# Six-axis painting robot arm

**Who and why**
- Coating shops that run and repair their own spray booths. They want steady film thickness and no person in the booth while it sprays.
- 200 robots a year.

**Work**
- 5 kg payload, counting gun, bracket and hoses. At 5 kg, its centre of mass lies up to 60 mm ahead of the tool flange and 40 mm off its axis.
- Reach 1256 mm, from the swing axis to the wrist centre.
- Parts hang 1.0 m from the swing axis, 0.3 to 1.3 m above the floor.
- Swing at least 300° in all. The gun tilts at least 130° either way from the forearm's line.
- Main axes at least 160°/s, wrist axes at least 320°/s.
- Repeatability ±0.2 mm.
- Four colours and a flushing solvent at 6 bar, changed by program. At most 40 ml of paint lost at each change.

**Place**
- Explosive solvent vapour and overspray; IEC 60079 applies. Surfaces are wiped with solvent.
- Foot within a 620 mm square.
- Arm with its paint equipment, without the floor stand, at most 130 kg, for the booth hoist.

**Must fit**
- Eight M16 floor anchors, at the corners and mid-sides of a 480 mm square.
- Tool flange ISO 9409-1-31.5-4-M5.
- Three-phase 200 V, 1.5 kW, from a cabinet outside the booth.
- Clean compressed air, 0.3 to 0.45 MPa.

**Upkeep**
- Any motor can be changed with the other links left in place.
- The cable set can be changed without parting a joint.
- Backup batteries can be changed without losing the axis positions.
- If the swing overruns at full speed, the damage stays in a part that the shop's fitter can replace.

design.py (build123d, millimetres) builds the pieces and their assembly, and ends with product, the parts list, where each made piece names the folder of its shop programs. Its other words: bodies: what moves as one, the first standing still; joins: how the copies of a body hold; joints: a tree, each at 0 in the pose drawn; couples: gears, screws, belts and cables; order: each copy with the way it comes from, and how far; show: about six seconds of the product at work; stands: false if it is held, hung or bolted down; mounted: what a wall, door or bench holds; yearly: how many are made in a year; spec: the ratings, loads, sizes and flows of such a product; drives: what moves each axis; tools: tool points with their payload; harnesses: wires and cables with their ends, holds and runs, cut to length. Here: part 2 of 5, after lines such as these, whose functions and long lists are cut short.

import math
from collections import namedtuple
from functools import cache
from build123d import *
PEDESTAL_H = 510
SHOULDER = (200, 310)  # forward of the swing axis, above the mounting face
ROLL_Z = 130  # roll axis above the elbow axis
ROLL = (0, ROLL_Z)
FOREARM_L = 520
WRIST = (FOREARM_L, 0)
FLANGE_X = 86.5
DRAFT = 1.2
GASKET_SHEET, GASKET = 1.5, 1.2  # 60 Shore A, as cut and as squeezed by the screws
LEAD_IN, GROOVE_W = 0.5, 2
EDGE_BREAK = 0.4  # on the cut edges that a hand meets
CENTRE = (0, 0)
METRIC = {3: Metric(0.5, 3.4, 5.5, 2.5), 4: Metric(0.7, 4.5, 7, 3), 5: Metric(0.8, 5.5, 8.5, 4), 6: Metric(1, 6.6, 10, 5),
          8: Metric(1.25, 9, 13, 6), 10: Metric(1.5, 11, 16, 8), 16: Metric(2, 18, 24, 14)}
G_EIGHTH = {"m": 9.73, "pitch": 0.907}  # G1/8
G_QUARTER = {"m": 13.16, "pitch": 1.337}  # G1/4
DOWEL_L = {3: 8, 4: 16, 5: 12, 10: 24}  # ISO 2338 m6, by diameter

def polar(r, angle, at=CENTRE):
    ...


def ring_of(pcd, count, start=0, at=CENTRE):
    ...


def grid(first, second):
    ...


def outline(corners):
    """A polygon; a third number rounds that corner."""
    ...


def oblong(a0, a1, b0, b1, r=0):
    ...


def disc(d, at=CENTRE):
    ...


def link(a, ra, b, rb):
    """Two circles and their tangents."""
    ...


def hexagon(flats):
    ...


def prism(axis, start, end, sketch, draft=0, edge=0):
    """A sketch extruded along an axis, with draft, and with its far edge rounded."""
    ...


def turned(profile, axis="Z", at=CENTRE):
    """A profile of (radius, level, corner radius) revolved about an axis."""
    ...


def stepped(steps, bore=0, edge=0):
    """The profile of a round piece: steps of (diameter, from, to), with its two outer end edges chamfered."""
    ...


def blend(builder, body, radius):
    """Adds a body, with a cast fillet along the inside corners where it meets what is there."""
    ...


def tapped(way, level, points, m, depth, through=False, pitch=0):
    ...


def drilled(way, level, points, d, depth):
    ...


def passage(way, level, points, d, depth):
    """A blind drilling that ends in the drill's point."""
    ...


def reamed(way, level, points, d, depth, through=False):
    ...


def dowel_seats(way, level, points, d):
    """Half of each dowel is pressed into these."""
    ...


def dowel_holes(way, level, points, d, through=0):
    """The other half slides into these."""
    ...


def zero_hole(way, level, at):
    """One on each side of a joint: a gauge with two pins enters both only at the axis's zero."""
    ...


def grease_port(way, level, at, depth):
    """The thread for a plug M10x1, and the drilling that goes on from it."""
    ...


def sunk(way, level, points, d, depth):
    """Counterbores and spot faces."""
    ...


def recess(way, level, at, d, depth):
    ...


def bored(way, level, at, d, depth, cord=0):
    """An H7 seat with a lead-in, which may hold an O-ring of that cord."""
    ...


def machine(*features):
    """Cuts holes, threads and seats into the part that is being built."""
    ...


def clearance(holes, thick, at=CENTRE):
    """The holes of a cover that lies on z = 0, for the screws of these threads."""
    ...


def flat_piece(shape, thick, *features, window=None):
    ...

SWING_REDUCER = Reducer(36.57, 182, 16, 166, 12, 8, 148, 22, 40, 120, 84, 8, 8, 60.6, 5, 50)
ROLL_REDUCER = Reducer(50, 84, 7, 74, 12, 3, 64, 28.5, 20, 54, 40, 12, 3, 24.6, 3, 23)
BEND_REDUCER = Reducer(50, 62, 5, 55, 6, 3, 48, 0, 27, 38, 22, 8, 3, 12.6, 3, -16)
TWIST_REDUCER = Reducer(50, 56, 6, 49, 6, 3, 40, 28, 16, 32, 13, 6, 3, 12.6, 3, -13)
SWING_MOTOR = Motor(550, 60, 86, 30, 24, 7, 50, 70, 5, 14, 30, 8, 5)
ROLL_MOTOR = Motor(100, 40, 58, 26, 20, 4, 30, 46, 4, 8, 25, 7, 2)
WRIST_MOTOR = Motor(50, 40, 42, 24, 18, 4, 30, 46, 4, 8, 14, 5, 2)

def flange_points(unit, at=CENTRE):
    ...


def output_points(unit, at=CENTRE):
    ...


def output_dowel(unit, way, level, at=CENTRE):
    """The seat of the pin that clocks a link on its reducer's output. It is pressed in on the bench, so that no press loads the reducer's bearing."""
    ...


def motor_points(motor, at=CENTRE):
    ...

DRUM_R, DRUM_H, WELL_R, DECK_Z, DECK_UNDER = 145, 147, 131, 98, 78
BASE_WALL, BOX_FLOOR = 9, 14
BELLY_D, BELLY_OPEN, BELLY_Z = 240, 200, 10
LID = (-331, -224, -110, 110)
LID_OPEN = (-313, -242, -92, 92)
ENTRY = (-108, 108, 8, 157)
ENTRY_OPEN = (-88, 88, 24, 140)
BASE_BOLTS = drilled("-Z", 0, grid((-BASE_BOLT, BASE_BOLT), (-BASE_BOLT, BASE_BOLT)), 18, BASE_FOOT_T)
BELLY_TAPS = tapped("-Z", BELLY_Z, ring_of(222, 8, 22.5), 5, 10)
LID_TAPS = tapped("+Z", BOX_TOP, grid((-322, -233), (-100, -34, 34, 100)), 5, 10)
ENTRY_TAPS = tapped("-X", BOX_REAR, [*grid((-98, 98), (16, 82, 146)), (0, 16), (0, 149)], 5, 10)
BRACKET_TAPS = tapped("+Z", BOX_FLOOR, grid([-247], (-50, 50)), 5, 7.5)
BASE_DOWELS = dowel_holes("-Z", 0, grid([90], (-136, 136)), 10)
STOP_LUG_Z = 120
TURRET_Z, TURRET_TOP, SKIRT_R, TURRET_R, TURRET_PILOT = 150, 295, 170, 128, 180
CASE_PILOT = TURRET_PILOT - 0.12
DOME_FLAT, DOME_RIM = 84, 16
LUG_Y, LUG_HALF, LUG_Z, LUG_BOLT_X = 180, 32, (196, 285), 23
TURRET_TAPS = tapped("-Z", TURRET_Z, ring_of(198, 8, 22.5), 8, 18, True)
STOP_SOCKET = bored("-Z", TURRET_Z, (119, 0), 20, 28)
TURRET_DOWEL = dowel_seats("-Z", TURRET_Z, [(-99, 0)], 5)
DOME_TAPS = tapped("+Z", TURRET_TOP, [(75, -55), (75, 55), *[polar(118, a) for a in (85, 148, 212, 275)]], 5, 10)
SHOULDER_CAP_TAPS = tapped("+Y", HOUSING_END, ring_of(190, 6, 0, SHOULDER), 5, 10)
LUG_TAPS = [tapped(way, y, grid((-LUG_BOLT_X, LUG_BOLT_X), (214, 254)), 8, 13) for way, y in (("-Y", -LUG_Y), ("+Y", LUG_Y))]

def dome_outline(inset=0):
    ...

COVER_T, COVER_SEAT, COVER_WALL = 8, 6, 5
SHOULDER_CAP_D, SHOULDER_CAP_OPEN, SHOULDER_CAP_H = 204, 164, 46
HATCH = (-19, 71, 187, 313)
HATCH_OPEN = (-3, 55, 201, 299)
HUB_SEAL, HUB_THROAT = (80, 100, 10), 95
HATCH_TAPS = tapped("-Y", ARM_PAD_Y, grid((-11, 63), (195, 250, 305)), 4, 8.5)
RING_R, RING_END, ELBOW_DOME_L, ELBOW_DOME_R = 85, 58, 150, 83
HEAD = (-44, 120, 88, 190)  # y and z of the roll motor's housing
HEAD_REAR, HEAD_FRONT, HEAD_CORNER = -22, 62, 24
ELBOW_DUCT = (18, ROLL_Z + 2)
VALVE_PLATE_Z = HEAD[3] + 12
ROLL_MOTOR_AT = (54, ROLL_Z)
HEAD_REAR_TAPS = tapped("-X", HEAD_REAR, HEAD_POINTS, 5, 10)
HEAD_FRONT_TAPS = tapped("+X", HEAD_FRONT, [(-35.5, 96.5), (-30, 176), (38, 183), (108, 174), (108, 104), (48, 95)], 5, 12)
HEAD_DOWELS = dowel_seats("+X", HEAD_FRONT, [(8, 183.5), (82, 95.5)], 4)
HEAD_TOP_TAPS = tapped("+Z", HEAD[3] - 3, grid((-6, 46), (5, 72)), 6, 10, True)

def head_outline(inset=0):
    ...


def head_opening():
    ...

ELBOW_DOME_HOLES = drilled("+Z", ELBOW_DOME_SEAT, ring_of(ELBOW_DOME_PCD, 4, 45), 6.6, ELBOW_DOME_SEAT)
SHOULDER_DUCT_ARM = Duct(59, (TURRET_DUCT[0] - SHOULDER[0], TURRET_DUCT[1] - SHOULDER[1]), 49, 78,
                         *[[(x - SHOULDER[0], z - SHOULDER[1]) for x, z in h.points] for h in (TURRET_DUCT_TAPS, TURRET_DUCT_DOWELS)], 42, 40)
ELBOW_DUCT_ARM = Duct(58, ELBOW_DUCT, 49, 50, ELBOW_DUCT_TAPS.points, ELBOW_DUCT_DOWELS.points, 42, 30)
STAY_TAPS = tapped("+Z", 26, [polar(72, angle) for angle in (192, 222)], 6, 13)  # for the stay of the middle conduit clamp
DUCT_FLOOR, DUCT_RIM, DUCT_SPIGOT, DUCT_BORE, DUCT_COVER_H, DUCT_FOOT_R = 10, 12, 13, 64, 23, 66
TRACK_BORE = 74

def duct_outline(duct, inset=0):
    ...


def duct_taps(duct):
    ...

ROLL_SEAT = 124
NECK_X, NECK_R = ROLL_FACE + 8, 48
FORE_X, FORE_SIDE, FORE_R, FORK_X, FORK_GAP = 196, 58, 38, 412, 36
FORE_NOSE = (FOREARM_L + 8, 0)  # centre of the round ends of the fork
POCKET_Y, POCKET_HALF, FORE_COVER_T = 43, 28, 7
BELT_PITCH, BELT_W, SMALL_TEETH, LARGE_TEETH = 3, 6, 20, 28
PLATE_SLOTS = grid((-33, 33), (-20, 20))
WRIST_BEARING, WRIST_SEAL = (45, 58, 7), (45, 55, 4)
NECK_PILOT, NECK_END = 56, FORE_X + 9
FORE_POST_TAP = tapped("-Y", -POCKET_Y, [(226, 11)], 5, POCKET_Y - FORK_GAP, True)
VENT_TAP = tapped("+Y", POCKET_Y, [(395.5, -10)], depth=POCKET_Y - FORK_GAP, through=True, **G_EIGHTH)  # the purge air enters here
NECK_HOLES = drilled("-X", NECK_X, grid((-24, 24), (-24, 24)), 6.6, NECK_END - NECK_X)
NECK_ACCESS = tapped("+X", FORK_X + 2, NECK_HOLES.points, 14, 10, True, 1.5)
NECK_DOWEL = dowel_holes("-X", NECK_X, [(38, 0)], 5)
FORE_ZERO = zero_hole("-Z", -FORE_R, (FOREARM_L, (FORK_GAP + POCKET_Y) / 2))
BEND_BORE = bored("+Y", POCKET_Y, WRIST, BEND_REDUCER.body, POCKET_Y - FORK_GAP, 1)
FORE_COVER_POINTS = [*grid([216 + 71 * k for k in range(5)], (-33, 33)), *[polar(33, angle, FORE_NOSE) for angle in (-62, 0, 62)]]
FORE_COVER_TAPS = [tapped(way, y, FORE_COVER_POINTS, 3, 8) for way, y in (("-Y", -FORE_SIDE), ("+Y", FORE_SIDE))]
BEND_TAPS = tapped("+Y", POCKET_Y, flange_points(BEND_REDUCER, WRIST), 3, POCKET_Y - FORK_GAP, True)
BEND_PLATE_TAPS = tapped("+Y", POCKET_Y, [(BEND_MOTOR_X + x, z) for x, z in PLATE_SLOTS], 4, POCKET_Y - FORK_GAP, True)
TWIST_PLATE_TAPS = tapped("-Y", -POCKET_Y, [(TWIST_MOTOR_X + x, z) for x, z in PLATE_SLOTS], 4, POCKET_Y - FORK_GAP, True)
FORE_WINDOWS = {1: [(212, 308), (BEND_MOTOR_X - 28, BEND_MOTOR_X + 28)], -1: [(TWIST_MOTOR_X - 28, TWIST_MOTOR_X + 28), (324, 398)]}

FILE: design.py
FORE_CUTS = [recess("+Y", FORE_SIDE, WRIST, BEND_REDUCER.od + 2, FORE_SIDE - POCKET_Y), BEND_BORE,
             recess("-Y", -FORE_SIDE, WRIST, BEND_REDUCER.od + 2, 11), bored("-Y", 11 - FORE_SIDE, WRIST, WRIST_BEARING[1] - 0.02, 7), bored("-Y", 18 - FORE_SIDE, WRIST, WRIST_SEAL[1], 4),
             BEND_TAPS, BEND_PLATE_TAPS, TWIST_PLATE_TAPS, *FORE_COVER_TAPS, FORE_POST_TAP, VENT_TAP, bored("-X", NECK_X, CENTRE, NECK_PILOT, 4), NECK_HOLES, NECK_DOWEL]


def fore_outline(start=FORE_X, corner=8):
    with BuildSketch() as sketch:
        add(outline([(start, -FORE_R, corner), (FORE_NOSE[0], -FORE_R), (FORE_NOSE[0], FORE_R), (start, FORE_R, corner)]))
        add(disc(2 * FORE_R, FORE_NOSE))
    return sketch.sketch


def belt_pockets(side):
    """From x, to x and floor of the milled belt rooms on one side."""
    return [(208, FOREARM_L, POCKET_Y)] if side > 0 else [(208, FOREARM_L, POCKET_Y + 4), (208, FOREARM_L - 36, POCKET_Y)]


def forearm_skin(stock=0):
    side = FORE_SIDE + stock
    with BuildPart() as skin:
        add(prism("Y", -side, side, fore_outline()))
        blend(skin, turned([(0, NECK_X - stock), (NECK_R, NECK_X - stock), (NECK_R, FORE_X + 6, 20), (FORE_R - 4, FORE_X + 34), (0, FORE_X + 34)], "X"), 6)
        add(prism("Z", -50, 50, oblong(FORK_X + stock, 600, stock - FORK_GAP, FORK_GAP - stock, 10)), mode=Mode.SUBTRACT)
    return skin.part


def forearm_room(stock=0):
    with BuildPart() as room:
        add(prism("X", NECK_END, FORK_X - 8, oblong(-FORK_GAP, FORK_GAP, 6 - FORE_R, FORE_R - 6, 5)))
        add(prism("X", NECK_X - stock, FORE_X + 10, disc(NECK_PILOT - 5)))
        for side, windows in FORE_WINDOWS.items():
            for x0, x1 in windows:
                add(prism("Y", side * 30, side * (FORE_SIDE + stock), oblong(x0, x1, -25, 25, 5)))
    return room.part


def make_forearm():
    with BuildPart() as forearm:
        add(forearm_skin())
        add(forearm_room(), mode=Mode.SUBTRACT)
        for side in (-1, 1):
            for x0, x1, floor in belt_pockets(side):
                add(prism("Y", side * floor, side * FORE_SIDE, oblong(x0, x1, -POCKET_HALF, POCKET_HALF, 10)), mode=Mode.SUBTRACT)
        machine(*FORE_CUTS, NECK_ACCESS, FORE_ZERO)
    return forearm.part


FORE_COVER_HOLLOW = (212, FOREARM_L + 22, -22, 22, 14)
FORE_COVER_DEPTH, FORE_COVER_EDGE = 4, 2
HOSE_CLIP_TAPS = tapped("+Z", FORE_COVER_T, [(272, 33), (323, -33)], 5, FORE_COVER_T, True)  # over the gasket, which closes them
FORE_COVER_CUTS = [clearance(FORE_COVER_TAPS[0], FORE_COVER_T), sunk("+Z", FORE_COVER_T, FORE_COVER_POINTS, 6, 3)]


def make_forearm_cover():
    with BuildPart() as cover:
        add(prism("Z", 0, FORE_COVER_T, fore_outline(), edge=FORE_COVER_EDGE))
        add(prism("Z", 0, FORE_COVER_DEPTH, oblong(*FORE_COVER_HOLLOW)), mode=Mode.SUBTRACT)
        machine(*FORE_COVER_CUTS, HOSE_CLIP_TAPS)
    return cover.part


BARREL_R, BARREL_HALF, NOSE_R, NOSE_X = 35, FORK_GAP - 1, 30, 58
BEND_FACE = POCKET_Y + BEND_REDUCER.thick - BEND_REDUCER.above
TRUNNION_SPIGOT = 30
WRIST_HOLES = drilled("+Y", BEND_FACE, output_points(BEND_REDUCER), 3.4, 6)
TRUNNION_TAPS = tapped("-Y", -BARREL_HALF, ring_of(37, 6, 30), 3, 8)
TWIST_TAPS = tapped("+X", NOSE_X, flange_points(TWIST_REDUCER), 3, 8)
TWIST_BORE = bored("+X", NOSE_X, CENTRE, TWIST_REDUCER.body, 29, 1)
BEND_DOWEL = output_dowel(BEND_REDUCER, "+Y", BEND_FACE)
WRIST_CUTS = [recess("+Y", BARREL_HALF, CENTRE, BEND_REDUCER.body + 2, BARREL_HALF - BEND_FACE - 2), bored("+Y", BEND_FACE + 2, CENTRE, BEND_REDUCER.out, 2), WRIST_HOLES,
              bored("-Y", -BARREL_HALF, CENTRE, TRUNNION_SPIGOT, BARREL_HALF + BEND_FACE - 6), TRUNNION_TAPS,
              TWIST_BORE, sunk("+X", NOSE_X - 29, [CENTRE], 25, 24), TWIST_TAPS, BEND_DOWEL]
WRIST_PORTS = [cut for y in (-12, 6) for cut in grease_port("-X", -BARREL_R, (y, 0), BARREL_R - TRUNNION_SPIGOT / 2 + 1)]
WRIST_ZERO = zero_hole("-Z", -BARREL_R, (0, BARREL_HALF - 7))


def wrist_skin(stock=0):
    with BuildPart() as skin:
        add(turned(stepped([(2 * BARREL_R, -BARREL_HALF - stock, BARREL_HALF + stock)]), "Y"))
        blend(skin, turned(stepped([(2 * NOSE_R, 0, NOSE_X + stock)]), "X"), 3)
    return skin.part


def make_wrist_body():
    with BuildPart() as wrist:
        add(wrist_skin())
        machine(*WRIST_CUTS, *WRIST_PORTS, WRIST_ZERO)
    return wrist.part


# ---------------------------------------------------------------- gear cases
SWING_FACE = DECK_Z + SWING_REDUCER.above
SWING_MODULE, SWING_TEETH, ROLL_MODULE, ROLL_TEETH, BACKLASH = 1.5, (20, 60), 1, (42, 66), 0.08
SWING_MOTOR_AT = (-SWING_MODULE * sum(SWING_TEETH) / 2, 0)
CASE_D, CASE_Z, CASE_TOP, SWING_PLATE_T = 216, TURRET_Z - 10, 184, 10
CASE_TAPS = tapped("+Z", CASE_TOP, [polar(59, side * a) for a in (35, 80, 122) for side in (-1, 1)], 5, 12)
CASE_DOWELS = dowel_seats("+Z", CASE_TOP, [polar(59, angle) for angle in (-101, 57)], 4)
CASE_HOLES = drilled("+Z", TURRET_Z - 2, output_points(SWING_REDUCER), 9, TURRET_Z - 2 - SWING_FACE)
SWING_DOWEL = output_dowel(SWING_REDUCER, "-Z", SWING_FACE)
SWING_CASE_CUTS = [bored("-Z", SWING_FACE - 3, CENTRE, SWING_REDUCER.out, 3), recess("-Z", SWING_FACE, CENTRE, 64, TURRET_Z - SWING_FACE), drilled("-Z", CASE_Z, TURRET_TAPS.points, 9, 10),
                   sunk("+Z", TURRET_Z + 2, CASE_HOLES.points, 15, 4), CASE_HOLES, CASE_TAPS, CASE_DOWELS,
                   SWING_DOWEL, dowel_holes("-Z", CASE_Z, TURRET_DOWEL.points, 5, TURRET_Z - CASE_Z)]
ROLL_PLATE_T = 5
ROLL_CASE_X = HEAD_FRONT + ROLL_PLATE_T
ROLL_CASE_FLOOR = 94
ROLL_TAPS = tapped("+X", ROLL_SEAT, flange_points(ROLL_REDUCER, ROLL), 3, 10)
ROLL_BORE = bored("+X", ROLL_SEAT, ROLL, ROLL_REDUCER.body, ROLL_SEAT - ROLL_CASE_FLOOR, 1.5)
ROLL_CASE_CUTS = [ROLL_BORE, ROLL_TAPS, drilled("-X", ROLL_CASE_X, HEAD_FRONT_TAPS.points, 5.5, COVER_SEAT),
                  sunk("+X", ROLL_SEAT, HEAD_FRONT_TAPS.points, 10, ROLL_SEAT - ROLL_CASE_X - COVER_SEAT), dowel_holes("-X", ROLL_CASE_X, HEAD_DOWELS.points, 4, COVER_T)]
# On the roll pinion's axis: grease enters here, and the pinion's end screw comes out here, so that the motor can leave without its pinion
ROLL_ACCESS = tapped("+X", ROLL_CASE_FLOOR + 11, [ROLL_MOTOR_AT], 14, 11, True, 1.5)
ROLL_PORTS = [tapped("-Z", ROLL_Z - NECK_R - 1, [(84, 0)], 10, 13.5, True, 1)]
ROLL_ZERO = zero_hole("-Z", ROLL_Z - NECK_R, (ROLL_SEAT - 7, 0))


def swing_case_body(stock=0):
    pilot = CASE_PILOT / 2 + stock
    with BuildPart() as case:
        add(turned([(0, SWING_FACE - 3 - stock), (66 + 0.8 * stock, SWING_FACE - 3 - stock), (66 + stock, CASE_Z - stock), (CASE_D / 2, CASE_Z - stock), (CASE_D / 2 - 0.4, TURRET_Z + stock), (pilot, TURRET_Z + stock),
                    (pilot - stock / 20, TURRET_Z + 5 + stock), (0, TURRET_Z + 5 + stock)]))
        add(prism("Z", TURRET_Z, CASE_TOP + stock, link(CENTRE, 66.5, SWING_MOTOR_AT, 28.5), DRAFT))
        add(prism("Z", CASE_TOP + stock, TURRET_Z, link(CENTRE, 53, SWING_MOTOR_AT, 21), 2, 3), mode=Mode.SUBTRACT)
    return case.part


def make_swing_gear_case():
    with BuildPart() as case:
        add(swing_case_body())
        machine(*SWING_CASE_CUTS)
    return case.part


def roll_case_skin(stock=0):
    with BuildPart() as skin:
        add(prism("X", ROLL_CASE_X, ROLL_SEAT + stock, disc(2 * NECK_R + 2, ROLL), DRAFT))
        blend(skin, prism("X", ROLL_CASE_X, ROLL_CASE_FLOOR + 6, link(ROLL, 41, ROLL_MOTOR_AT, 31), 2, 6), 4)
        add(prism("X", ROLL_CASE_X, ROLL_CASE_X + COVER_T, head_outline(), 3, 2))
        add(prism("X", ROLL_CASE_FLOOR, ROLL_ACCESS.level + 1, disc(22, ROLL_MOTOR_AT), DRAFT))
    return skin.part


def roll_case_room():
    return prism("X", ROLL_CASE_X, ROLL_CASE_FLOOR, link(ROLL, 37, ROLL_MOTOR_AT, 25), 1.5, 3)


def make_roll_gear_case():
    with BuildPart() as case:
        add(roll_case_skin())
        add(roll_case_room(), mode=Mode.SUBTRACT)
        machine(*ROLL_CASE_CUTS, sunk("+X", ROLL_SEAT, ROLL_ACCESS.points, 16, ROLL_SEAT - ROLL_ACCESS.level), ROLL_ACCESS, *ROLL_PORTS, ROLL_ZERO)
    return case.part


# ---------------------------------------------------------------- motor plates and cable liners
# A liner is the inner wall of its gear room. It leaves 0.4 to the hollow shaft that turns round it; beyond that shaft a lip seal runs on its ground end, at the joint's speed.
SWING_SEAL, ROLL_SEAL, ROLL_SEAL_DEPTH = (42, 62, 8), (18, 30, 6), 6.5  # tracks h11 and seats H8, to DIN 3760
Liner = namedtuple("Liner", "d bore length collar screws track")
SWING_LINER, ROLL_LINER = Liner(42.5, 36, 122, 58, ring_of(50, 2, 90), SWING_SEAL[0]), Liner(18.5, 15, 90, 34, ring_of(26, 2, 90), ROLL_SEAL[0])
LINER_COLLAR, LINER_TRACK_L = 3, 16
SWING_LINER_TAPS = tapped("+Z", SWING_PLATE_T, SWING_LINER.screws, 3, SWING_PLATE_T, True)
ROLL_LINER_TAPS = tapped("+Z", ROLL_PLATE_T, [(y, ROLL_Z + z) for y, z in ROLL_LINER.screws], 3, ROLL_PLATE_T, True)
TURRET_POST_TAP = tapped("+Z", SWING_PLATE_T, [(46, 4)], 5, SWING_PLATE_T, True)
SWING_PORTS = tapped("+Z", SWING_PLATE_T, [polar(42, angle) for angle in (-75, 75)], 10, SWING_PLATE_T, True, 1)
SWING_PLATE_CUTS = [bored("+Z", SWING_PLATE_T, SWING_MOTOR_AT, SWING_MOTOR.pilot, SWING_PLATE_T), bored("+Z", SWING_PLATE_T, CENTRE, SWING_LINER.d, SWING_PLATE_T), clearance(CASE_TAPS, SWING_PLATE_T),
                    tapped("+Z", SWING_PLATE_T, motor_points(SWING_MOTOR, SWING_MOTOR_AT), 5, SWING_PLATE_T, True), TURRET_POST_TAP, SWING_LINER_TAPS, SWING_PORTS,
                    dowel_holes("+Z", SWING_PLATE_T, CASE_DOWELS.points, 4, SWING_PLATE_T)]
HEAD_POST_TAP = tapped("+Z", ROLL_PLATE_T, [(-22, ELBOW_DUCT[1] + 13)], 5, ROLL_PLATE_T, True)
ROLL_PLATE_CUTS = [bored("+Z", ROLL_PLATE_T, ROLL_MOTOR_AT, ROLL_MOTOR.pilot, ROLL_PLATE_T), bored("+Z", ROLL_PLATE_T, ROLL, ROLL_LINER.d, ROLL_PLATE_T), clearance(HEAD_FRONT_TAPS, ROLL_PLATE_T),
                   tapped("+Z", ROLL_PLATE_T, motor_points(ROLL_MOTOR, ROLL_MOTOR_AT), 4, ROLL_PLATE_T, True), HEAD_POST_TAP, ROLL_LINER_TAPS,
                   dowel_holes("+Z", ROLL_PLATE_T, HEAD_DOWELS.points, 4, ROLL_PLATE_T)]
WRIST_PLATE_T = 4
WRIST_PLATE_TAPS = tapped("+Z", WRIST_PLATE_T, motor_points(WRIST_MOTOR), 4, WRIST_PLATE_T, True)


def swing_plate_outline():
    return link(CENTRE, 65, SWING_MOTOR_AT, 44)


def make_swing_motor_plate():
    return flat_piece(swing_plate_outline(), SWING_PLATE_T, *SWING_PLATE_CUTS)


def make_roll_motor_plate():
    return flat_piece(head_outline(), ROLL_PLATE_T, *ROLL_PLATE_CUTS)


def pierced(shape, *windows):
    with BuildSketch() as sketch:
        add(shape)
        for window in windows:
            add(window, mode=Mode.SUBTRACT)
    return sketch.sketch


def discs(d, points):
    return [disc(d, at) for at in points]


def wrist_plate_blank():
    """The slots let the belt be tensioned."""
    return pierced(oblong(-41, 41, -26.5, 26.5, 4), disc(WRIST_MOTOR.pilot + 0.4), *[link((x - 2, z), 2.25, (x + 2, z), 2.25) for x, z in PLATE_SLOTS])


def make_wrist_motor_plate():
    return flat_piece(wrist_plate_blank(), WRIST_PLATE_T, WRIST_PLATE_TAPS)


def liner_profile(liner):
    """The far end has a chamfer inside for the wires, and a taper outside that opens the seal's lip."""
    r, pilot, track, bore, tip = liner.d / 2 - 0.15, liner.d / 2 - 0.05, liner.track / 2, liner.bore / 2, -liner.length
    mouth, taper = (track - bore) / 3, 0.4 * (track - bore)
    return [(bore + mouth, tip), (track - taper, tip), (track, tip + 3 * taper), (track, tip + LINER_TRACK_L), (r, tip + LINER_TRACK_L), (r, -12), (pilot, -11), (pilot, 0),
            (liner.collar / 2, 0), (liner.collar / 2, LINER_COLLAR), (bore + 2, LINER_COLLAR), (bore, LINER_COLLAR - 2), (bore, tip + mouth)]


def liner_holes(liner):
    return drilled("+Z", LINER_COLLAR, liner.screws, METRIC[3].clear, LINER_COLLAR)


def make_swing_liner():
    return round_piece(liner_profile(SWING_LINER), liner_holes(SWING_LINER))


def make_roll_liner():
    return round_piece(liner_profile(ROLL_LINER), liner_holes(ROLL_LINER))


# ---------------------------------------------------------------- gears and pulleys
# The spur and mitre gears run in closed rooms of semi-fluid grease, each with an inlet and an outlet plug; the swing's room also feeds its reducer.
# The strain wave units come greased and sealed.
# Profiles of turned pieces run from the bore at the lower end, round the outside, and back down the bore.
KEYWAYS = {8: (2, 5), 14: (5, 9.3), 16: (5, 10.3)}  # DIN 6885: width, and depth from the axis
CENTRE_GEAR_Z, ROLL_INPUT_X = 163, ROLL_SEAT - 35.5
CENTRE_GEAR = [(30.5, -3), (46.5, -3), (46.5, 15), (21.5, 15), (21.5, 0), (30, 0), (30, -2.5)]
CENTRE_GEAR_HOLES = drilled("+Z", 15, ring_of(51.5, 6), 4.5, 15)
SWING_PINION = [(7.5, 0), (16.5, 0), (16.5, 22.5), (7, 22.5), (7, 0.5)]
ROLL_GEAR = [(16.5, -3), (20, -3), (20, 3), (34, 3), (34, 12), (9.5, 12), (9.5, 0), (16, 0), (16, -2.5)]
ROLL_GEAR_HOLES = drilled("+Z", 12, ring_of(25.5, 6), 3.4, 12)
ROLL_PINION = [(4.3, 0), (8, 0), (8, 7), (22, 7), (22, 18.5), (4, 18.5), (4, 0.3)]
PULLEY_Y, PULLEY_L, PULLEY_TEETH_Z, GROOVE_R, GROOVE_DEPTH, CORD = 48, 9.5, 1.7, 1, 1.28, 0.38
BELT_Y = PULLEY_Y + (PULLEY_TEETH_Z + PULLEY_L) / 2
END_WASHER_T = 1


def gear_outline(module, teeth):
    """20 degree involute teeth, with a gap on +x."""
    pitch_r = module * teeth / 2
    base_r, root_r, tip_r = pitch_r * math.cos(math.radians(20)), pitch_r - 1.25 * module, pitch_r + module

    def half(r):
        roll = lambda radius: math.tan(a := math.acos(min(base_r / radius, 1))) - a
        return math.degrees((math.pi * module / 2 - BACKLASH) / (2 * pitch_r) + roll(pitch_r) - roll(r))
    edges, step = [], 360 / teeth
    for middle in [(k + 0.5) * step for k in range(teeth)]:
        rise, fall = ([polar(r, middle + side * half(r)) for r in (root_r, pitch_r, tip_r)] for side in (-1, 1))
        edges += [Edge.make_three_point_arc(*rise), Edge.make_three_point_arc(rise[2], polar(tip_r, middle), fall[2]), Edge.make_three_point_arc(*fall[::-1]),
                  Edge.make_line(fall[0], polar(root_r, middle + step - half(root_r)))]
    return Face(Wire(edges))


def keyway(bore, start, end, play=0):
    width, depth = KEYWAYS[bore]
    return prism("Z", start, end, oblong(0, depth - 5 * play, play - width / 2, width / 2 - play))


def make_gear(profile, module, teeth, holes=None, bore=0):
    low, high = min(z for r, z in profile), max(z for r, z in profile)
    tip_r = max(r for r, z in profile)
    start = min(z for r, z in profile if r == tip_r)
    with BuildPart() as gear:
        add(turned([(min(r, tip_r - 2.5 * module), z) for r, z in profile]))
        extrude(Pos(0, 0, start) * pierced(gear_outline(module, teeth), disc(2 * tip_r - 6 * module)), amount=high - start, dir=(0, 0, 1))
        if holes:
            machine(holes)
        else:
            add(keyway(bore, low, high), mode=Mode.SUBTRACT)
    return gear.part


def make_centre_gear():
    return make_gear(CENTRE_GEAR, SWING_MODULE, SWING_TEETH[1], CENTRE_GEAR_HOLES)


def make_swing_pinion():
    return make_gear(SWING_PINION, SWING_MODULE, SWING_TEETH[0], bore=SWING_MOTOR.shaft)


def make_roll_gear():
    return make_gear(ROLL_GEAR, ROLL_MODULE, ROLL_TEETH[1], ROLL_GEAR_HOLES)


def make_roll_pinion():
    return make_gear(ROLL_PINION, ROLL_MODULE, ROLL_TEETH[0], bore=ROLL_MOTOR.shaft)


def pitch_radius(teeth):
    return teeth * BELT_PITCH / (2 * math.pi)


def pulley_profile(teeth):
    r, rim = round(pitch_radius(teeth) - CORD, 2), round(pitch_radius(teeth) + 1.5)
    return [(4.3, 0), (6, 0), (6, 0.7), (rim, 0.7), (rim, PULLEY_TEETH_Z), (r, PULLEY_TEETH_Z), (r, PULLEY_L), (4, PULLEY_L), (4, 0.3)]


def groove_radius(teeth):
    """To the centres of the HTD 3M grooves."""
    return pitch_radius(teeth) - CORD - GROOVE_DEPTH + GROOVE_R


def make_pulley(teeth):
    groove = prism("Z", PULLEY_TEETH_Z, PULLEY_L, link(CENTRE, GROOVE_R, (2, 0), GROOVE_R))
    with BuildPart() as pulley:
        add(turned(pulley_profile(teeth)))
        add(keyway(8, 0, PULLEY_L), mode=Mode.SUBTRACT)
        with PolarLocations(groove_radius(teeth), teeth):
            add(groove, mode=Mode.SUBTRACT)
    return pulley.part


def make_small_pulley():
    return make_pulley(SMALL_TEETH)


def make_large_pulley():
    return make_pulley(LARGE_TEETH)


def end_washer_blank(teeth):
    """It holds the pulley on its shaft and is its outer flange."""
    return pierced(disc(2 * round(pitch_radius(teeth) + 1.5)), disc(METRIC[3].clear))


def make_small_end_washer():
    return flat_piece(end_washer_blank(SMALL_TEETH), END_WASHER_T)


def make_large_end_washer():
    return flat_piece(end_washer_blank(LARGE_TEETH), END_WASHER_T)


# ---------------------------------------------------------------- turned pieces of the joints
# The sleeve takes a slow overrun of the swing. At full speed and reach (156 J) the soft pin bends by 19 degrees under 12 kN, and is then renewed.
BUFFER = (14, 20, 17)
STOP_NECK = STOP_SOCKET.depth + TURRET_Z - STOP_LUG_Z
STOP_L = STOP_NECK + BUFFER[2] + 1
STOP_PIN = stepped([(STOP_SOCKET.d - 0.04, 0, STOP_NECK), (BUFFER[0], STOP_NECK, STOP_L)], edge=1)
SEAL_TRACK = [(TRACK_BORE / 2 + 0.5, 0), (HUB_SEAL[0] / 2, 0), (HUB_SEAL[0] / 2, DUCT_SPIGOT - 2), (HUB_SEAL[0] / 2 - 1, DUCT_SPIGOT), (TRACK_BORE / 2, DUCT_SPIGOT), (TRACK_BORE / 2, 0.5)]
NECK_FLANGE = [(43, -19), (NECK_R, -19), (NECK_R, 8), (NECK_PILOT / 2 - 0.02, 8), (NECK_PILOT / 2 - 0.02, 10.5), (NECK_PILOT / 2 - 0.5, 11),
               (24, 11), (24, 8), (13, 8), (13, ROLL_SEAL_DEPTH), (ROLL_SEAL[1] / 2, ROLL_SEAL_DEPTH), (ROLL_SEAL[1] / 2, 2 * LEAD_IN), (ROLL_SEAL[1] / 2 + LEAD_IN, 0),
               (27, 0), (27, -2.5), (27.5, -3), (43, -3)]
NECK_FLANGE_DOWEL = dowel_seats("+Z", 8, NECK_DOWEL.points, 5)
ROLL_DOWEL = output_dowel(ROLL_REDUCER, "-Z", 0)
NECK_FLANGE_CUTS = [drilled("+Z", 8, output_points(ROLL_REDUCER), 3.4, 8), tapped("+Z", 8, NECK_HOLES.points, 6, 11, True),
                    NECK_FLANGE_DOWEL, ROLL_DOWEL, zero_hole("-Y", -NECK_R, (0, 2))]
# The bend reducer locates the wrist, so the trunnion slides into its bearing (g6), and retaining compound keeps the ring from creeping.
# The twist shaft's bearings are pressed (k5) against its collar; the one behind the gear is bonded against the trunnion's shoulder, and the one behind the pulley floats
SHAFT_SEAT, SHAFT_JOURNAL, TRUNNION_JOURNAL, SHAFT_COLLAR = 22.02, 10.004, 44.98, (12.5, 28, 42)
TRUNNION_TAPER = (43, 2.5)  # small end and length: it opens the wrist seal's lip as the trunnion goes in
TRUNNION = [(11.3, 22), (14.5, 22), (14.99, 22.5), (14.99, BARREL_HALF), (TRUNNION_TAPER[0] / 2, BARREL_HALF), (TRUNNION_JOURNAL / 2, BARREL_HALF + TRUNNION_TAPER[1]),
            (TRUNNION_JOURNAL / 2, PULLEY_Y), (11.3, PULLEY_Y), (SHAFT_SEAT / 2, 47.7),
            (SHAFT_SEAT / 2, SHAFT_COLLAR[2] - 0.5), (9.5, SHAFT_COLLAR[2] - 0.5), (9.5, SHAFT_COLLAR[1]), (SHAFT_SEAT / 2, SHAFT_COLLAR[1]), (SHAFT_SEAT / 2, 22.3)]
TRUNNION_CUTS = [sunk("+Z", PULLEY_Y, TRUNNION_TAPS.points, 6, 3.5), drilled("+Z", PULLEY_Y - 3.5, TRUNNION_TAPS.points, 3.4, 9.5)]
SHAFT_BEARING, MITRE_TEETH, MITRE_BACK, MITRE_PIN = (10, 22, 6), 20, 22, 17
TWIST_SHAFT = [(0, 10), (3.7, 10), (3.99, 10.3), (3.99, MITRE_BACK), (4.7, MITRE_BACK), (SHAFT_JOURNAL / 2, 22.3), (SHAFT_JOURNAL / 2, SHAFT_COLLAR[1]),
               *[(SHAFT_COLLAR[0] / 2, z) for z in SHAFT_COLLAR[1:]], (SHAFT_JOURNAL / 2, SHAFT_COLLAR[2]), (SHAFT_JOURNAL / 2, 47.6),
               (4.7, 47.9), (3.99, 47.9), (3.99, 56.7), (3.7, 57), (0, 57)]
SHAFT_KEY, KEY_SEAT = (49.5, 55.5), 2.8
TWIST_SHAFT_CUTS = [tapped("+Z", 57, [CENTRE], 3, 7.5), drilled("+X", 4, [(0, MITRE_PIN)], 2, 8)]
TWIST_FACE = NOSE_X + TWIST_REDUCER.above
WRIST_CAP = [(28.2, -5.5), (NOSE_R, -5.5), (NOSE_R, 11), (NOSE_R - 1, 12), (20.5, 12), (20.5, 0), (28.2, 0)]
WRIST_CAP_CUTS = [sunk("+Z", 12, TWIST_TAPS.points, 6, 4), drilled("+Z", 8, TWIST_TAPS.points, 3.4, 8)]
CAP_ZERO, FLANGE_ZERO = zero_hole("-Y", -NOSE_R, (0, 6)), zero_hole("-Y", -20, (0, 8))
FLANGE_T = FLANGE_X - TWIST_FACE
# ISO 9409-1-31.5-4-M5: pilot 40 h8, recess 20 H7, dowel hole 5 H7
TOOL_FLANGE = [(16.3, -2), (20, -2), (20, FLANGE_T - 0.5), (19.5, FLANGE_T), (10.3, FLANGE_T), (10, FLANGE_T - 0.3), (10, 4.5), (0, 4.5), (0, 0), (16, 0), (16, -1.7)]
TOOL_TAPS = tapped("+Z", FLANGE_T, ring_of(31.5, 4, 45), 5, 7.5)
TOOL_FLANGE_CUTS = [TOOL_TAPS, reamed("+Z", FLANGE_T, [(15.75, 0)], 5, 6), drilled("+Z", 4.5, output_points(TWIST_REDUCER), 3.4, 4.5)]
FLANGE_DOWEL = output_dowel(TWIST_REDUCER, "-Z", 0)
GUN_PILOT = stepped([(19.98, -3, 0), (12.03, 0, 4)], edge=0.4)  # pressed into the gun bracket


def round_piece(profile, *features):
    with BuildPart() as piece:
        add(turned(profile))
        machine(*features)
    return piece.part


def make_stop_pin():
    return round_piece(STOP_PIN)


def make_seal_track():
    return round_piece(SEAL_TRACK)


def make_neck_flange():
    return round_piece(NECK_FLANGE, *NECK_FLANGE_CUTS)


def make_trunnion():
    return round_piece(TRUNNION, *TRUNNION_CUTS)


def shaft_key_outline():
    return link((0, SHAFT_KEY[0]), 1, (0, SHAFT_KEY[1]), 1)


def make_twist_shaft():
    with BuildPart() as shaft:
        add(turned(TWIST_SHAFT))
        machine(*TWIST_SHAFT_CUTS)
        add(prism("X", KEY_SEAT, 5, shaft_key_outline()), mode=Mode.SUBTRACT)
    return shaft.part


def make_wrist_cap():
    return round_piece(WRIST_CAP, *WRIST_CAP_CUTS, CAP_ZERO)


def make_tool_flange():
    return round_piece(TOOL_FLANGE, *TOOL_FLANGE_CUTS, FLANGE_DOWEL, FLANGE_ZERO)


def make_gun_pilot():
    return round_piece(GUN_PILOT)


# ---------------------------------------------------------------- pedestal
FOOT_HALF, TOP_HALF, COLUMN_HALF, PLATE_T, ANCHOR_AT, ANCHOR_HOLE = 280, 200, 190, 20, 240, 20
COLUMN_T, PANEL_T = 6, 2
TOP_T = PLATE_T - 0.5  # ground flat after welding
COLUMN_Z = (PLATE_T, PEDESTAL_H - TOP_T)
ANCHORS = [at for at in grid((-ANCHOR_AT, 0, ANCHOR_AT), (-ANCHOR_AT, 0, ANCHOR_AT)) if at != CENTRE]
TOP_TAPS = tapped("+Z", TOP_T, BASE_BOLTS.points, 16, TOP_T, True)
TOP_DOWELS = dowel_seats("+Z", TOP_T, BASE_DOWELS.points, 10)._replace(drill_depth=DOWEL_L[10] / 2)
PANEL_TAPS = tapped("+Z", COLUMN_T, [*grid((-160, 160), (40, 245, 450)), (0, 450)], 6, COLUMN_T, True)


def screwed(shape, taps, *windows, at=CENTRE):
    """A blank with the clearance holes for these threads."""
    holes = clearance(taps, 0, at)
    return pierced(shape, *windows, *discs(holes.d, holes.points))


def foot_outline():
    return oblong(-FOOT_HALF, FOOT_HALF, -FOOT_HALF, FOOT_HALF, 3)


def foot_blank():
    return pierced(foot_outline(), *discs(ANCHOR_HOLE, ANCHORS))


def top_blank():
    return oblong(-TOP_HALF, TOP_HALF, -TOP_HALF, TOP_HALF, 3)

def end_wall_blank():
    return oblong(COLUMN_T - COLUMN_HALF, COLUMN_HALF - COLUMN_T, *COLUMN_Z)


def side_wall_blank():
    return pierced(oblong(-COLUMN_HALF, COLUMN_HALF, *COLUMN_Z), oblong(-135, 135, 75, 420, 25))  # hand hole


def panel_outline():
    return oblong(1 - COLUMN_HALF, COLUMN_HALF - 1, COLUMN_Z[0] + 6, COLUMN_Z[1] - 6, 2)


def panel_blank():
    return screwed(panel_outline(), PANEL_TAPS)


def dressed_plate(blank, thick, *features):
    """A plate with its rim and its window broken on both faces; round holes stay as cut."""
    with BuildPart() as plate:
        extrude(blank, amount=thick, dir=(0, 0, 1))
        chamfer([edge for face in plate.faces().filter_by(Plane.XY) for edge in face.edges() if not edge.is_closed], EDGE_BREAK)
        machine(*features)
    return plate.part


def make_foot_plate():
    return dressed_plate(foot_blank(), PLATE_T)


def make_top_plate():
    return dressed_plate(top_blank(), TOP_T, TOP_TAPS, TOP_DOWELS)


def make_end_wall():
    return flat_piece(end_wall_blank(), COLUMN_T)


def make_side_wall():
    return dressed_plate(side_wall_blank(), COLUMN_T, PANEL_TAPS)


def make_pedestal_panel():
    return dressed_plate(panel_blank(), PANEL_T)


# ---------------------------------------------------------------- flat covers and gaskets
BELLY_T, LID_T, ENTRY_T, HATCH_T, NAMEPLATE_T = 3, 10, 12, 8, 0.5
GLAND_TAPS = tapped("+Z", ENTRY_T, [(-40, 62), (40, 62)], 25, ENTRY_T, True, 1.5)
# The purge air's way out is wider than its way in, so that the purging pressure drops in the inner tubes and doesn't reach the lip seals.
PURGE_TAP = tapped("+Z", ENTRY_T, [(0, 42)], depth=ENTRY_T, through=True, **G_EIGHTH)
EXHAUST_TAP = tapped("+Z", ENTRY_T, [(0, 90)], depth=ENTRY_T, through=True, **G_QUARTER)
LID_CUTS = [sunk("+Z", LID_T, LID_TAPS.points, 9.5, 3), clearance(LID_TAPS, LID_T)]
ENTRY_CUTS = [clearance(ENTRY_TAPS, ENTRY_T), GLAND_TAPS, PURGE_TAP, EXHAUST_TAP]
HATCH_CUTS = [sunk("+Z", HATCH_T, HATCH_TAPS.points, 8, 4), clearance(HATCH_TAPS, HATCH_T)]


def belly_blank(*windows):
    return screwed(disc(BELLY_D), BELLY_TAPS, *windows)


def lid_outline():
    return oblong(*LID, 8)


def entry_outline():
    return oblong(*ENTRY, 6)


def hatch_outline():
    return oblong(*HATCH, 7)


def nameplate_blank():
    return oblong(-314, -241, -106, 8, 2)


def type_plate_blank():
    return oblong(-328, -232, 3, 38, 2)


def make_belly_plate():
    return flat_piece(belly_blank(), BELLY_T)


def make_box_lid():
    return flat_piece(lid_outline(), LID_T, *LID_CUTS)


def make_entry_plate():
    return flat_piece(entry_outline(), ENTRY_T, *ENTRY_CUTS)


def make_arm_hatch():
    return flat_piece(hatch_outline(), HATCH_T, *HATCH_CUTS)


def make_nameplate():
    return flat_piece(nameplate_blank(), NAMEPLATE_T)


def make_type_plate():
    return flat_piece(type_plate_blank(), NAMEPLATE_T)


def elbow_gasket_window():
    return pierced(disc(2 * ELBOW_DOME_R - 12), *[link(at, 7, (1.2 * at[0], 1.2 * at[1]), 9) for at in ELBOW_DOME_HOLES.points])


def forearm_gasket_window():
    with BuildSketch() as sketch:
        add(oblong(208, FOREARM_L, -POCKET_HALF, POCKET_HALF, 10))
        add(disc(BEND_REDUCER.od + 2, WRIST))
    return sketch.sketch


GASKETS = {
    "belly": lambda: belly_blank(disc(BELLY_OPEN + 2)),
    "lid": lambda: screwed(lid_outline(), LID_TAPS, oblong(*LID_OPEN, 10)),
    "entry": lambda: screwed(entry_outline(), ENTRY_TAPS, oblong(*ENTRY_OPEN, 10)),
    "swing dome": lambda: screwed(dome_outline(), DOME_TAPS, dome_outline(DOME_RIM)),
    "shoulder cap": lambda: screwed(disc(SHOULDER_CAP_D), SHOULDER_CAP_TAPS, disc(176), at=SHOULDER),
    "shoulder cable": lambda: screwed(duct_outline(SHOULDER_DUCT_ARM), duct_taps(SHOULDER_DUCT_ARM), duct_outline(SHOULDER_DUCT_ARM, DUCT_RIM)),
    "elbow cable": lambda: screwed(duct_outline(ELBOW_DUCT_ARM), duct_taps(ELBOW_DUCT_ARM), duct_outline(ELBOW_DUCT_ARM, DUCT_RIM)),
    "hatch": lambda: screwed(hatch_outline(), HATCH_TAPS, oblong(*HATCH_OPEN, 8)),
    "elbow dome": lambda: pierced(disc(2 * ELBOW_DOME_R + 2), elbow_gasket_window(), *discs(ELBOW_DOME_HOLES.d, ELBOW_DOME_HOLES.points)),
    "roll cap": lambda: screwed(oblong(*HEAD, HEAD_CORNER), HEAD_REAR_TAPS, head_opening()),
    "forearm": lambda: screwed(fore_outline(), FORE_COVER_TAPS[0], forearm_gasket_window()),
}


def make_belly_gasket():
    return flat_piece(GASKETS["belly"](), GASKET_SHEET)


def make_lid_gasket():
    return flat_piece(GASKETS["lid"](), GASKET_SHEET)


def make_entry_gasket():
    return flat_piece(GASKETS["entry"](), GASKET_SHEET)


def make_swing_dome_gasket():
    return flat_piece(GASKETS["swing dome"](), GASKET_SHEET)


def make_shoulder_cap_gasket():
    return flat_piece(GASKETS["shoulder cap"](), GASKET_SHEET)


def make_shoulder_cable_gasket():
    return flat_piece(GASKETS["shoulder cable"](), GASKET_SHEET)


def make_elbow_cable_gasket():
    return flat_piece(GASKETS["elbow cable"](), GASKET_SHEET)


def make_hatch_gasket():
    return flat_piece(GASKETS["hatch"](), GASKET_SHEET)


def make_elbow_dome_gasket():
    return flat_piece(GASKETS["elbow dome"](), GASKET_SHEET)


def make_roll_cap_gasket():
    return flat_piece(GASKETS["roll cap"](), GASKET_SHEET)


def make_forearm_gasket():
    return flat_piece(GASKETS["forearm"](), GASKET_SHEET)


# ---------------------------------------------------------------- bent brackets
# A strip along x, bent by right angles with an inner radius of one thickness: its straight legs, and which way each bend turns (1 is up).
Strip = namedtuple("Strip", "t legs turns")
BEND_K = 0.38
LIFT_STRIP, LIFT_TOP, LIFT_H, LIFT_CAP_T = Strip(5, (46, 66, 46), (1, 1)), 300, 96, 15
LIFT_CORNER = (-LIFT_STRIP.legs[1] / 2 - 2 * LIFT_STRIP.t, LIFT_STRIP.legs[0] + LIFT_STRIP.t - LUG_Y, 0)
SHELF_STRIP = Strip(2, (125, 92, 50), (1, -1))
VALVE_PLATE_STRIP = Strip(4, (292, 20), (-1,))
STAND_STRIP = Strip(4, (34, 92), (1,))
STRAP_T = 6
GUN_STRIP, GUN_FOOT = Strip(4, (41, 128), (1,)), 21
SHELF_X, SHELF_HALF, SHELF_Z = -135, 84, 114
GROMMET_BORE, GROMMET_HOLE, GROMMET_D, GROMMET_LIP = 12, 16, 20, 2  # round the purge tubes
# No plug fits another's coupler: place, family, and the plug's width and height
Coupler = namedtuple("Coupler", "at plug w h")
COUPLERS = {"power": Coupler((-46, 62), "Mini-Fit 2x12", 51.6, 9.6), "brake": Coupler((-46, 86), "Mini-Fit 2x6", 26.4, 9.6), "encoder": Coupler((46, 62), "DF11 2x15", 32, 5)}
BOARD, BOARD_X, BOARD_HOLES = (44, 70, 1.6), -290, grid((-16, 16), (-30, 30))
CELL_Y, CELL_D, CELL_L = 72, 15, 50
BASE_POST = (-145, 14.5)
CLINCH, CLINCH_NUT = {3: 4.2, 5: 7.1}, 6.4  # holes for self-clinching standoffs and M5 nuts
CLAMP, CLAMP_SCREWS, CONDUIT_D = (72, 22, 68), 56, 54
TURRET_CLAMP, TURRET_CLAMP_TURN = (-212, -100), 48
MIDDLE_CLAMP, MIDDLE_CLAMP_TURN = (-110, -56), 12
VALVE_PLATE_Y, TIE_X, UPPER_CLAMP = 150, -73, (-66, 186)
STRAP_TAPS = tapped("+Z", LIFT_CAP_T, [(-31, -170), (-31, -144)], 6, LIFT_CAP_T, True)
LIFT_EYE = tapped("+Z", LIFT_CAP_T, [(0, -165)], 8, LIFT_CAP_T, True)
VALVE_YS, VALVE_Z, MANIFOLD_X, MANIFOLD_Y, MANIFOLD_SIDE = [-18 + 33 * k for k in range(5)], 285, -32, (-38, 134), 35
STAND_X, STAND_FEET = MANIFOLD_X + STAND_STRIP.t + STAND_STRIP.legs[0], HEAD_TOP_TAPS.points[:2]
MANIFOLD_BOLTS = [(VALVE_YS[k] + 16.5, VALVE_Z - 10) for k in (0, 3)]
GUN_BOLTS, GUN_ARM = [(100, 0), (124, 0)], 24
GUN_FOOT_HOLES = drilled("-Z", 0, [(GUN_FOOT + x, y) for x, y in TOOL_TAPS.points], 5.5, GUN_STRIP.t)
GUN_DOWEL = reamed("-Z", 0, [(GUN_FOOT, -TOOL_FLANGE_CUTS[1].points[0][0])], 4.97, GUN_STRIP.t, True)
GUN_CLIP_TAP = tapped("-X", GUN_FOOT + GUN_ARM, [(0, 20)], 5, GUN_STRIP.t, True)
GUN_EARTH_TAP = tapped("+X", GUN_FOOT + GUN_ARM + GUN_STRIP.t, [(0, 66)], 5, GUN_STRIP.t, True)
GUN_BRACKET_CUTS = [GUN_FOOT_HOLES, GUN_DOWEL, reamed("-Z", 0, [(GUN_FOOT, 0)], 12, GUN_STRIP.t, True), GUN_CLIP_TAP, GUN_EARTH_TAP]
LIFT_HOLES = drilled("+X", LIFT_STRIP.legs[0] + 2 * LIFT_STRIP.t, [(LIFT_TOP - z, x - LIFT_CORNER[0]) for x, z in LUG_TAPS[0].points], 9, LIFT_STRIP.t)


def bend_allowance(strip):
    return math.pi / 2 * (1 + BEND_K) * strip.t


def leg_start(strip, leg):
    return sum(strip.legs[:leg]) + leg * bend_allowance(strip)


def strip_length(strip):
    return leg_start(strip, len(strip.turns)) + strip.legs[-1]


def folded(blank, strip, *features):
    t, place = strip.t, Location()
    with BuildPart() as bracket:
        for leg, length in enumerate(strip.legs):
            start = leg_start(strip, leg)
            face = (blank & oblong(start, start + length, -999, 999)).face()
            add(place * Solid.extrude(face, (0, 0, t)))
            if leg < len(strip.turns):
                turn, x = strip.turns[leg], start + length
                rim, hinge = face.edges().sort_by(Axis.X)[-1], Axis((x, 0, 2 * t if turn > 0 else -t), (0, -turn, 0))
                add(place * Solid.revolve(Face.extrude(rim, (0, 0, t)), 90, hinge))
                place = place * Pos(hinge.position) * Rot(0, -90 * turn, 0) * Pos(-hinge.position) * Pos(-bend_allowance(strip), 0, 0)
        machine(*features)
    return bracket.part


def lifting_blank():
    end = strip_length(LIFT_STRIP)
    return outline([(0, 0), (end, 0), (end, LIFT_H - 16), (end - 24, LIFT_H), (24, LIFT_H), (0, LIFT_H - 16)])


def lifting_cap_blank():
    return oblong(LIFT_CORNER[0], -LIFT_CORNER[0], -LUG_Y - LIFT_STRIP.t, LIFT_CORNER[1], 9)


def shelf_blank():
    foot, wall, top, end = SHELF_STRIP.legs[0], leg_start(SHELF_STRIP, 1) - BOX_FLOOR - 4, leg_start(SHELF_STRIP, 2) - 266, strip_length(SHELF_STRIP)
    return pierced(outline([(0, -26, 4), (70, -26), (foot - 26, -SHELF_HALF), (end, -SHELF_HALF, 4), (end, SHELF_HALF, 4), (foot - 26, SHELF_HALF), (70, 26), (0, 26, 4)]),
                   *discs(5.5, [(SHELF_X - x, -y) for x, y in BRACKET_TAPS.points]), disc(CLINCH[5], (SHELF_X - BASE_POST[0], -BASE_POST[1])), disc(GROMMET_HOLE, (wall + PURGE_TAP.points[0][1], 0)),
                   *[oblong(wall + z - h / 2 - 2.2, wall + z + h / 2 + 2.2, -y - w / 2 - 2.2, -y + w / 2 + 2.2) for (y, z), _, w, h in COUPLERS.values()],
                   *discs(3.4, [(wall + z, -y + side * (w / 2 + 7)) for (y, z), _, w, h in COUPLERS.values() for side in (-1, 1)]),
                   *discs(CLINCH[3], [(top - BOARD_X - x, y) for x, y in BOARD_HOLES]), *discs(CLINCH_NUT, [(top - BOARD_X, side * (CELL_Y - clip_arm(CELL_D))) for side in (-1, 1)]))


def clamp_points(at, turn):
    return [polar(side * CLAMP_SCREWS / 2, turn, at) for side in (-1, 1)]


def strap_blank():
    ends = clamp_points(TURRET_CLAMP, TURRET_CLAMP_TURN)
    return pierced(outline([(-20, -181, 5), (-20, -133, 5), (-70, -140, 20), (-172, -104, 15), (-190, -62, 7), (-251, -127, 7), (-190, -136, 20), (-70, -176, 20)]), *discs(6.6, STRAP_TAPS.points), *discs(5.5, ends))


def stay_blank():
    return pierced(outline([(-62, 3, 5), (-57, -27), (-38, -56, 5), (-76, -66, 8), (-146, -76, 5), (-151, -52, 5)]),
                   *discs(6.6, STAY_TAPS.points), *discs(5.5, clamp_points(MIDDLE_CLAMP, MIDDLE_CLAMP_TURN)))


def valve_plate_blank():
    bend, end = VALVE_PLATE_STRIP.legs[0], strip_length(VALVE_PLATE_STRIP)
    rear, tab = UPPER_CLAMP[0] - CLAMP[0] / 2, UPPER_CLAMP[0] + CLAMP[0] / 2
    return pierced(outline([(0, rear + 22, 3), (bend - 110, rear + 16), (bend - 30, rear), (end, rear, 3), (end, tab, 3), (bend - 20, tab, 6), (bend - 96, 70, 6), (0, 70, 3)]),
                   *discs(6.6, [(VALVE_PLATE_Y - y, x) for x, y in HEAD_TOP_TAPS.points]), *discs(5.5, [(end - 8, x) for x, z in clamp_points(UPPER_CLAMP, 0)]),
                   link((160, TIE_X), 2.5, (172, TIE_X), 2.5))


def stand_blank():
    wall = leg_start(STAND_STRIP, 1) - VALVE_PLATE_Z - VALVE_PLATE_STRIP.t - 2 * STAND_STRIP.t
    return pierced(oblong(0, strip_length(STAND_STRIP), -MANIFOLD_Y[1], -MANIFOLD_Y[0], 3), *discs(6.6, [(STAND_X - x, -y) for x, y in STAND_FEET]),
                   *discs(18, [(wall + VALVE_Z, -y) for y in VALVE_YS]), *discs(5.5, [(wall + z, -y) for y, z in MANIFOLD_BOLTS]))


def gun_bracket_blank():
    arm, end = leg_start(GUN_STRIP, 1) - 2 * GUN_STRIP.t, strip_length(GUN_STRIP)
    return pierced(outline([(0, -GUN_FOOT, 8), (arm + 40, -GUN_FOOT), (end, -13, 6), (end, 13, 6), (arm + 40, GUN_FOOT), (0, GUN_FOOT, 8)]),
                   *discs(5.5, [(arm + x, y) for x, y in GUN_BOLTS]))


def make_lifting_bracket():
    return folded(lifting_blank(), LIFT_STRIP, LIFT_HOLES)


def make_lifting_cap():
    return flat_piece(lifting_cap_blank(), LIFT_CAP_T, STRAP_TAPS, LIFT_EYE)


def make_connector_bracket():
    return folded(shelf_blank(), SHELF_STRIP)


def make_conduit_strap():
    return flat_piece(strap_blank(), STRAP_T)


def make_conduit_stay():
    return flat_piece(stay_blank(), STRAP_T)


def make_valve_plate():
    return folded(valve_plate_blank(), VALVE_PLATE_STRIP)


def make_valve_stand():
    return folded(stand_blank(), STAND_STRIP)


def make_gun_bracket():
    return folded(gun_bracket_blank(), GUN_STRIP, *GUN_BRACKET_CUTS)


# ---------------------------------------------------------------- paint manifold and battery board
# Four colours and, farthest from the outlet, the solvent that flushes gallery and gun enter from behind;
# each valve's needle shuts the seat between its inlet and the gallery
VALVE_POINTS = [(y, 0) for y in VALVE_YS]
GALLERY = (MANIFOLD_SIDE - 13, 0)
MANIFOLD_EARTH_TAP = tapped("+Z", MANIFOLD_SIDE / 2, [(10, MANIFOLD_Y[0] + 8)], 5, 8.5)
MANIFOLD_CUTS = [tapped("-X", 0, VALVE_POINTS, depth=7, **G_EIGHTH), tapped("-X", 0, [(y, z - VALVE_Z) for y, z in MANIFOLD_BOLTS], 5, 9), passage("-X", 0, VALVE_POINTS, 3, 18),
                 tapped("+X", MANIFOLD_SIDE, VALVE_POINTS, 14, 7, pitch=1), sunk("+X", MANIFOLD_SIDE, VALVE_POINTS, 6, 19),
                 *[cut for way, y in zip(("-Y", "+Y"), MANIFOLD_Y) for cut in (passage(way, y, [GALLERY], 8, 87), tapped(way, y, [GALLERY], depth=10, **G_EIGHTH))]]


def make_manifold():
    with BuildPart() as block:
        add(prism("Y", *MANIFOLD_Y, oblong(0, MANIFOLD_SIDE, -MANIFOLD_SIDE / 2, MANIFOLD_SIDE / 2)))
        machine(*MANIFOLD_CUTS, MANIFOLD_EARTH_TAP)
    return block.part


def make_battery_board():
    w, h, t = BOARD
    return flat_piece(oblong(-w / 2, w / 2, -h / 2, h / 2), t, drilled("+Z", t, BOARD_HOLES, 3.2, t))


# ---------------------------------------------------------------- standard parts
def headed(profile, key, top, depth):
    with BuildPart() as screw:
        add(turned(profile))
        add(prism("Z", top - depth, top + 1, hexagon(key)), mode=Mode.SUBTRACT)
    return screw.part


def shank(m, length):
    return [(0, -length), (0.4 * m, -length), (m / 2, 0.1 * m - length), (m / 2, 0)]


@cache
def cap_screw(m, length):
    r = METRIC[m].head / 2
    return headed([*shank(m, length), (r, 0), (r, 0.9 * m), (r - 0.1 * m, m), (0, m)], METRIC[m].key, m, 0.55 * m)


@cache
def button_screw(m, length):
    r, key = {5: (4.75, 3), 6: (5.25, 4)}[m]
    return headed([*shank(m, length), (r, 0), (r, 0.08 * m), (0.78 * r, 0.42 * m, 0.4 * m), (0.4 * m, 0.55 * m), (0, 0.55 * m)], key, 0.55 * m, 0.35 * m)


@cache
def washer(bore, d, thick):
    return turned(stepped([(d, 0, thick)], bore))


@cache
def nut(m, flats, high):
    with BuildPart() as body:
        add(prism("Z", 0, high, hexagon(flats)))
        add(turned(stepped([(1.2 * flats, 0, high)], m, 0.11 * flats)), mode=Mode.INTERSECT)
    return body.part
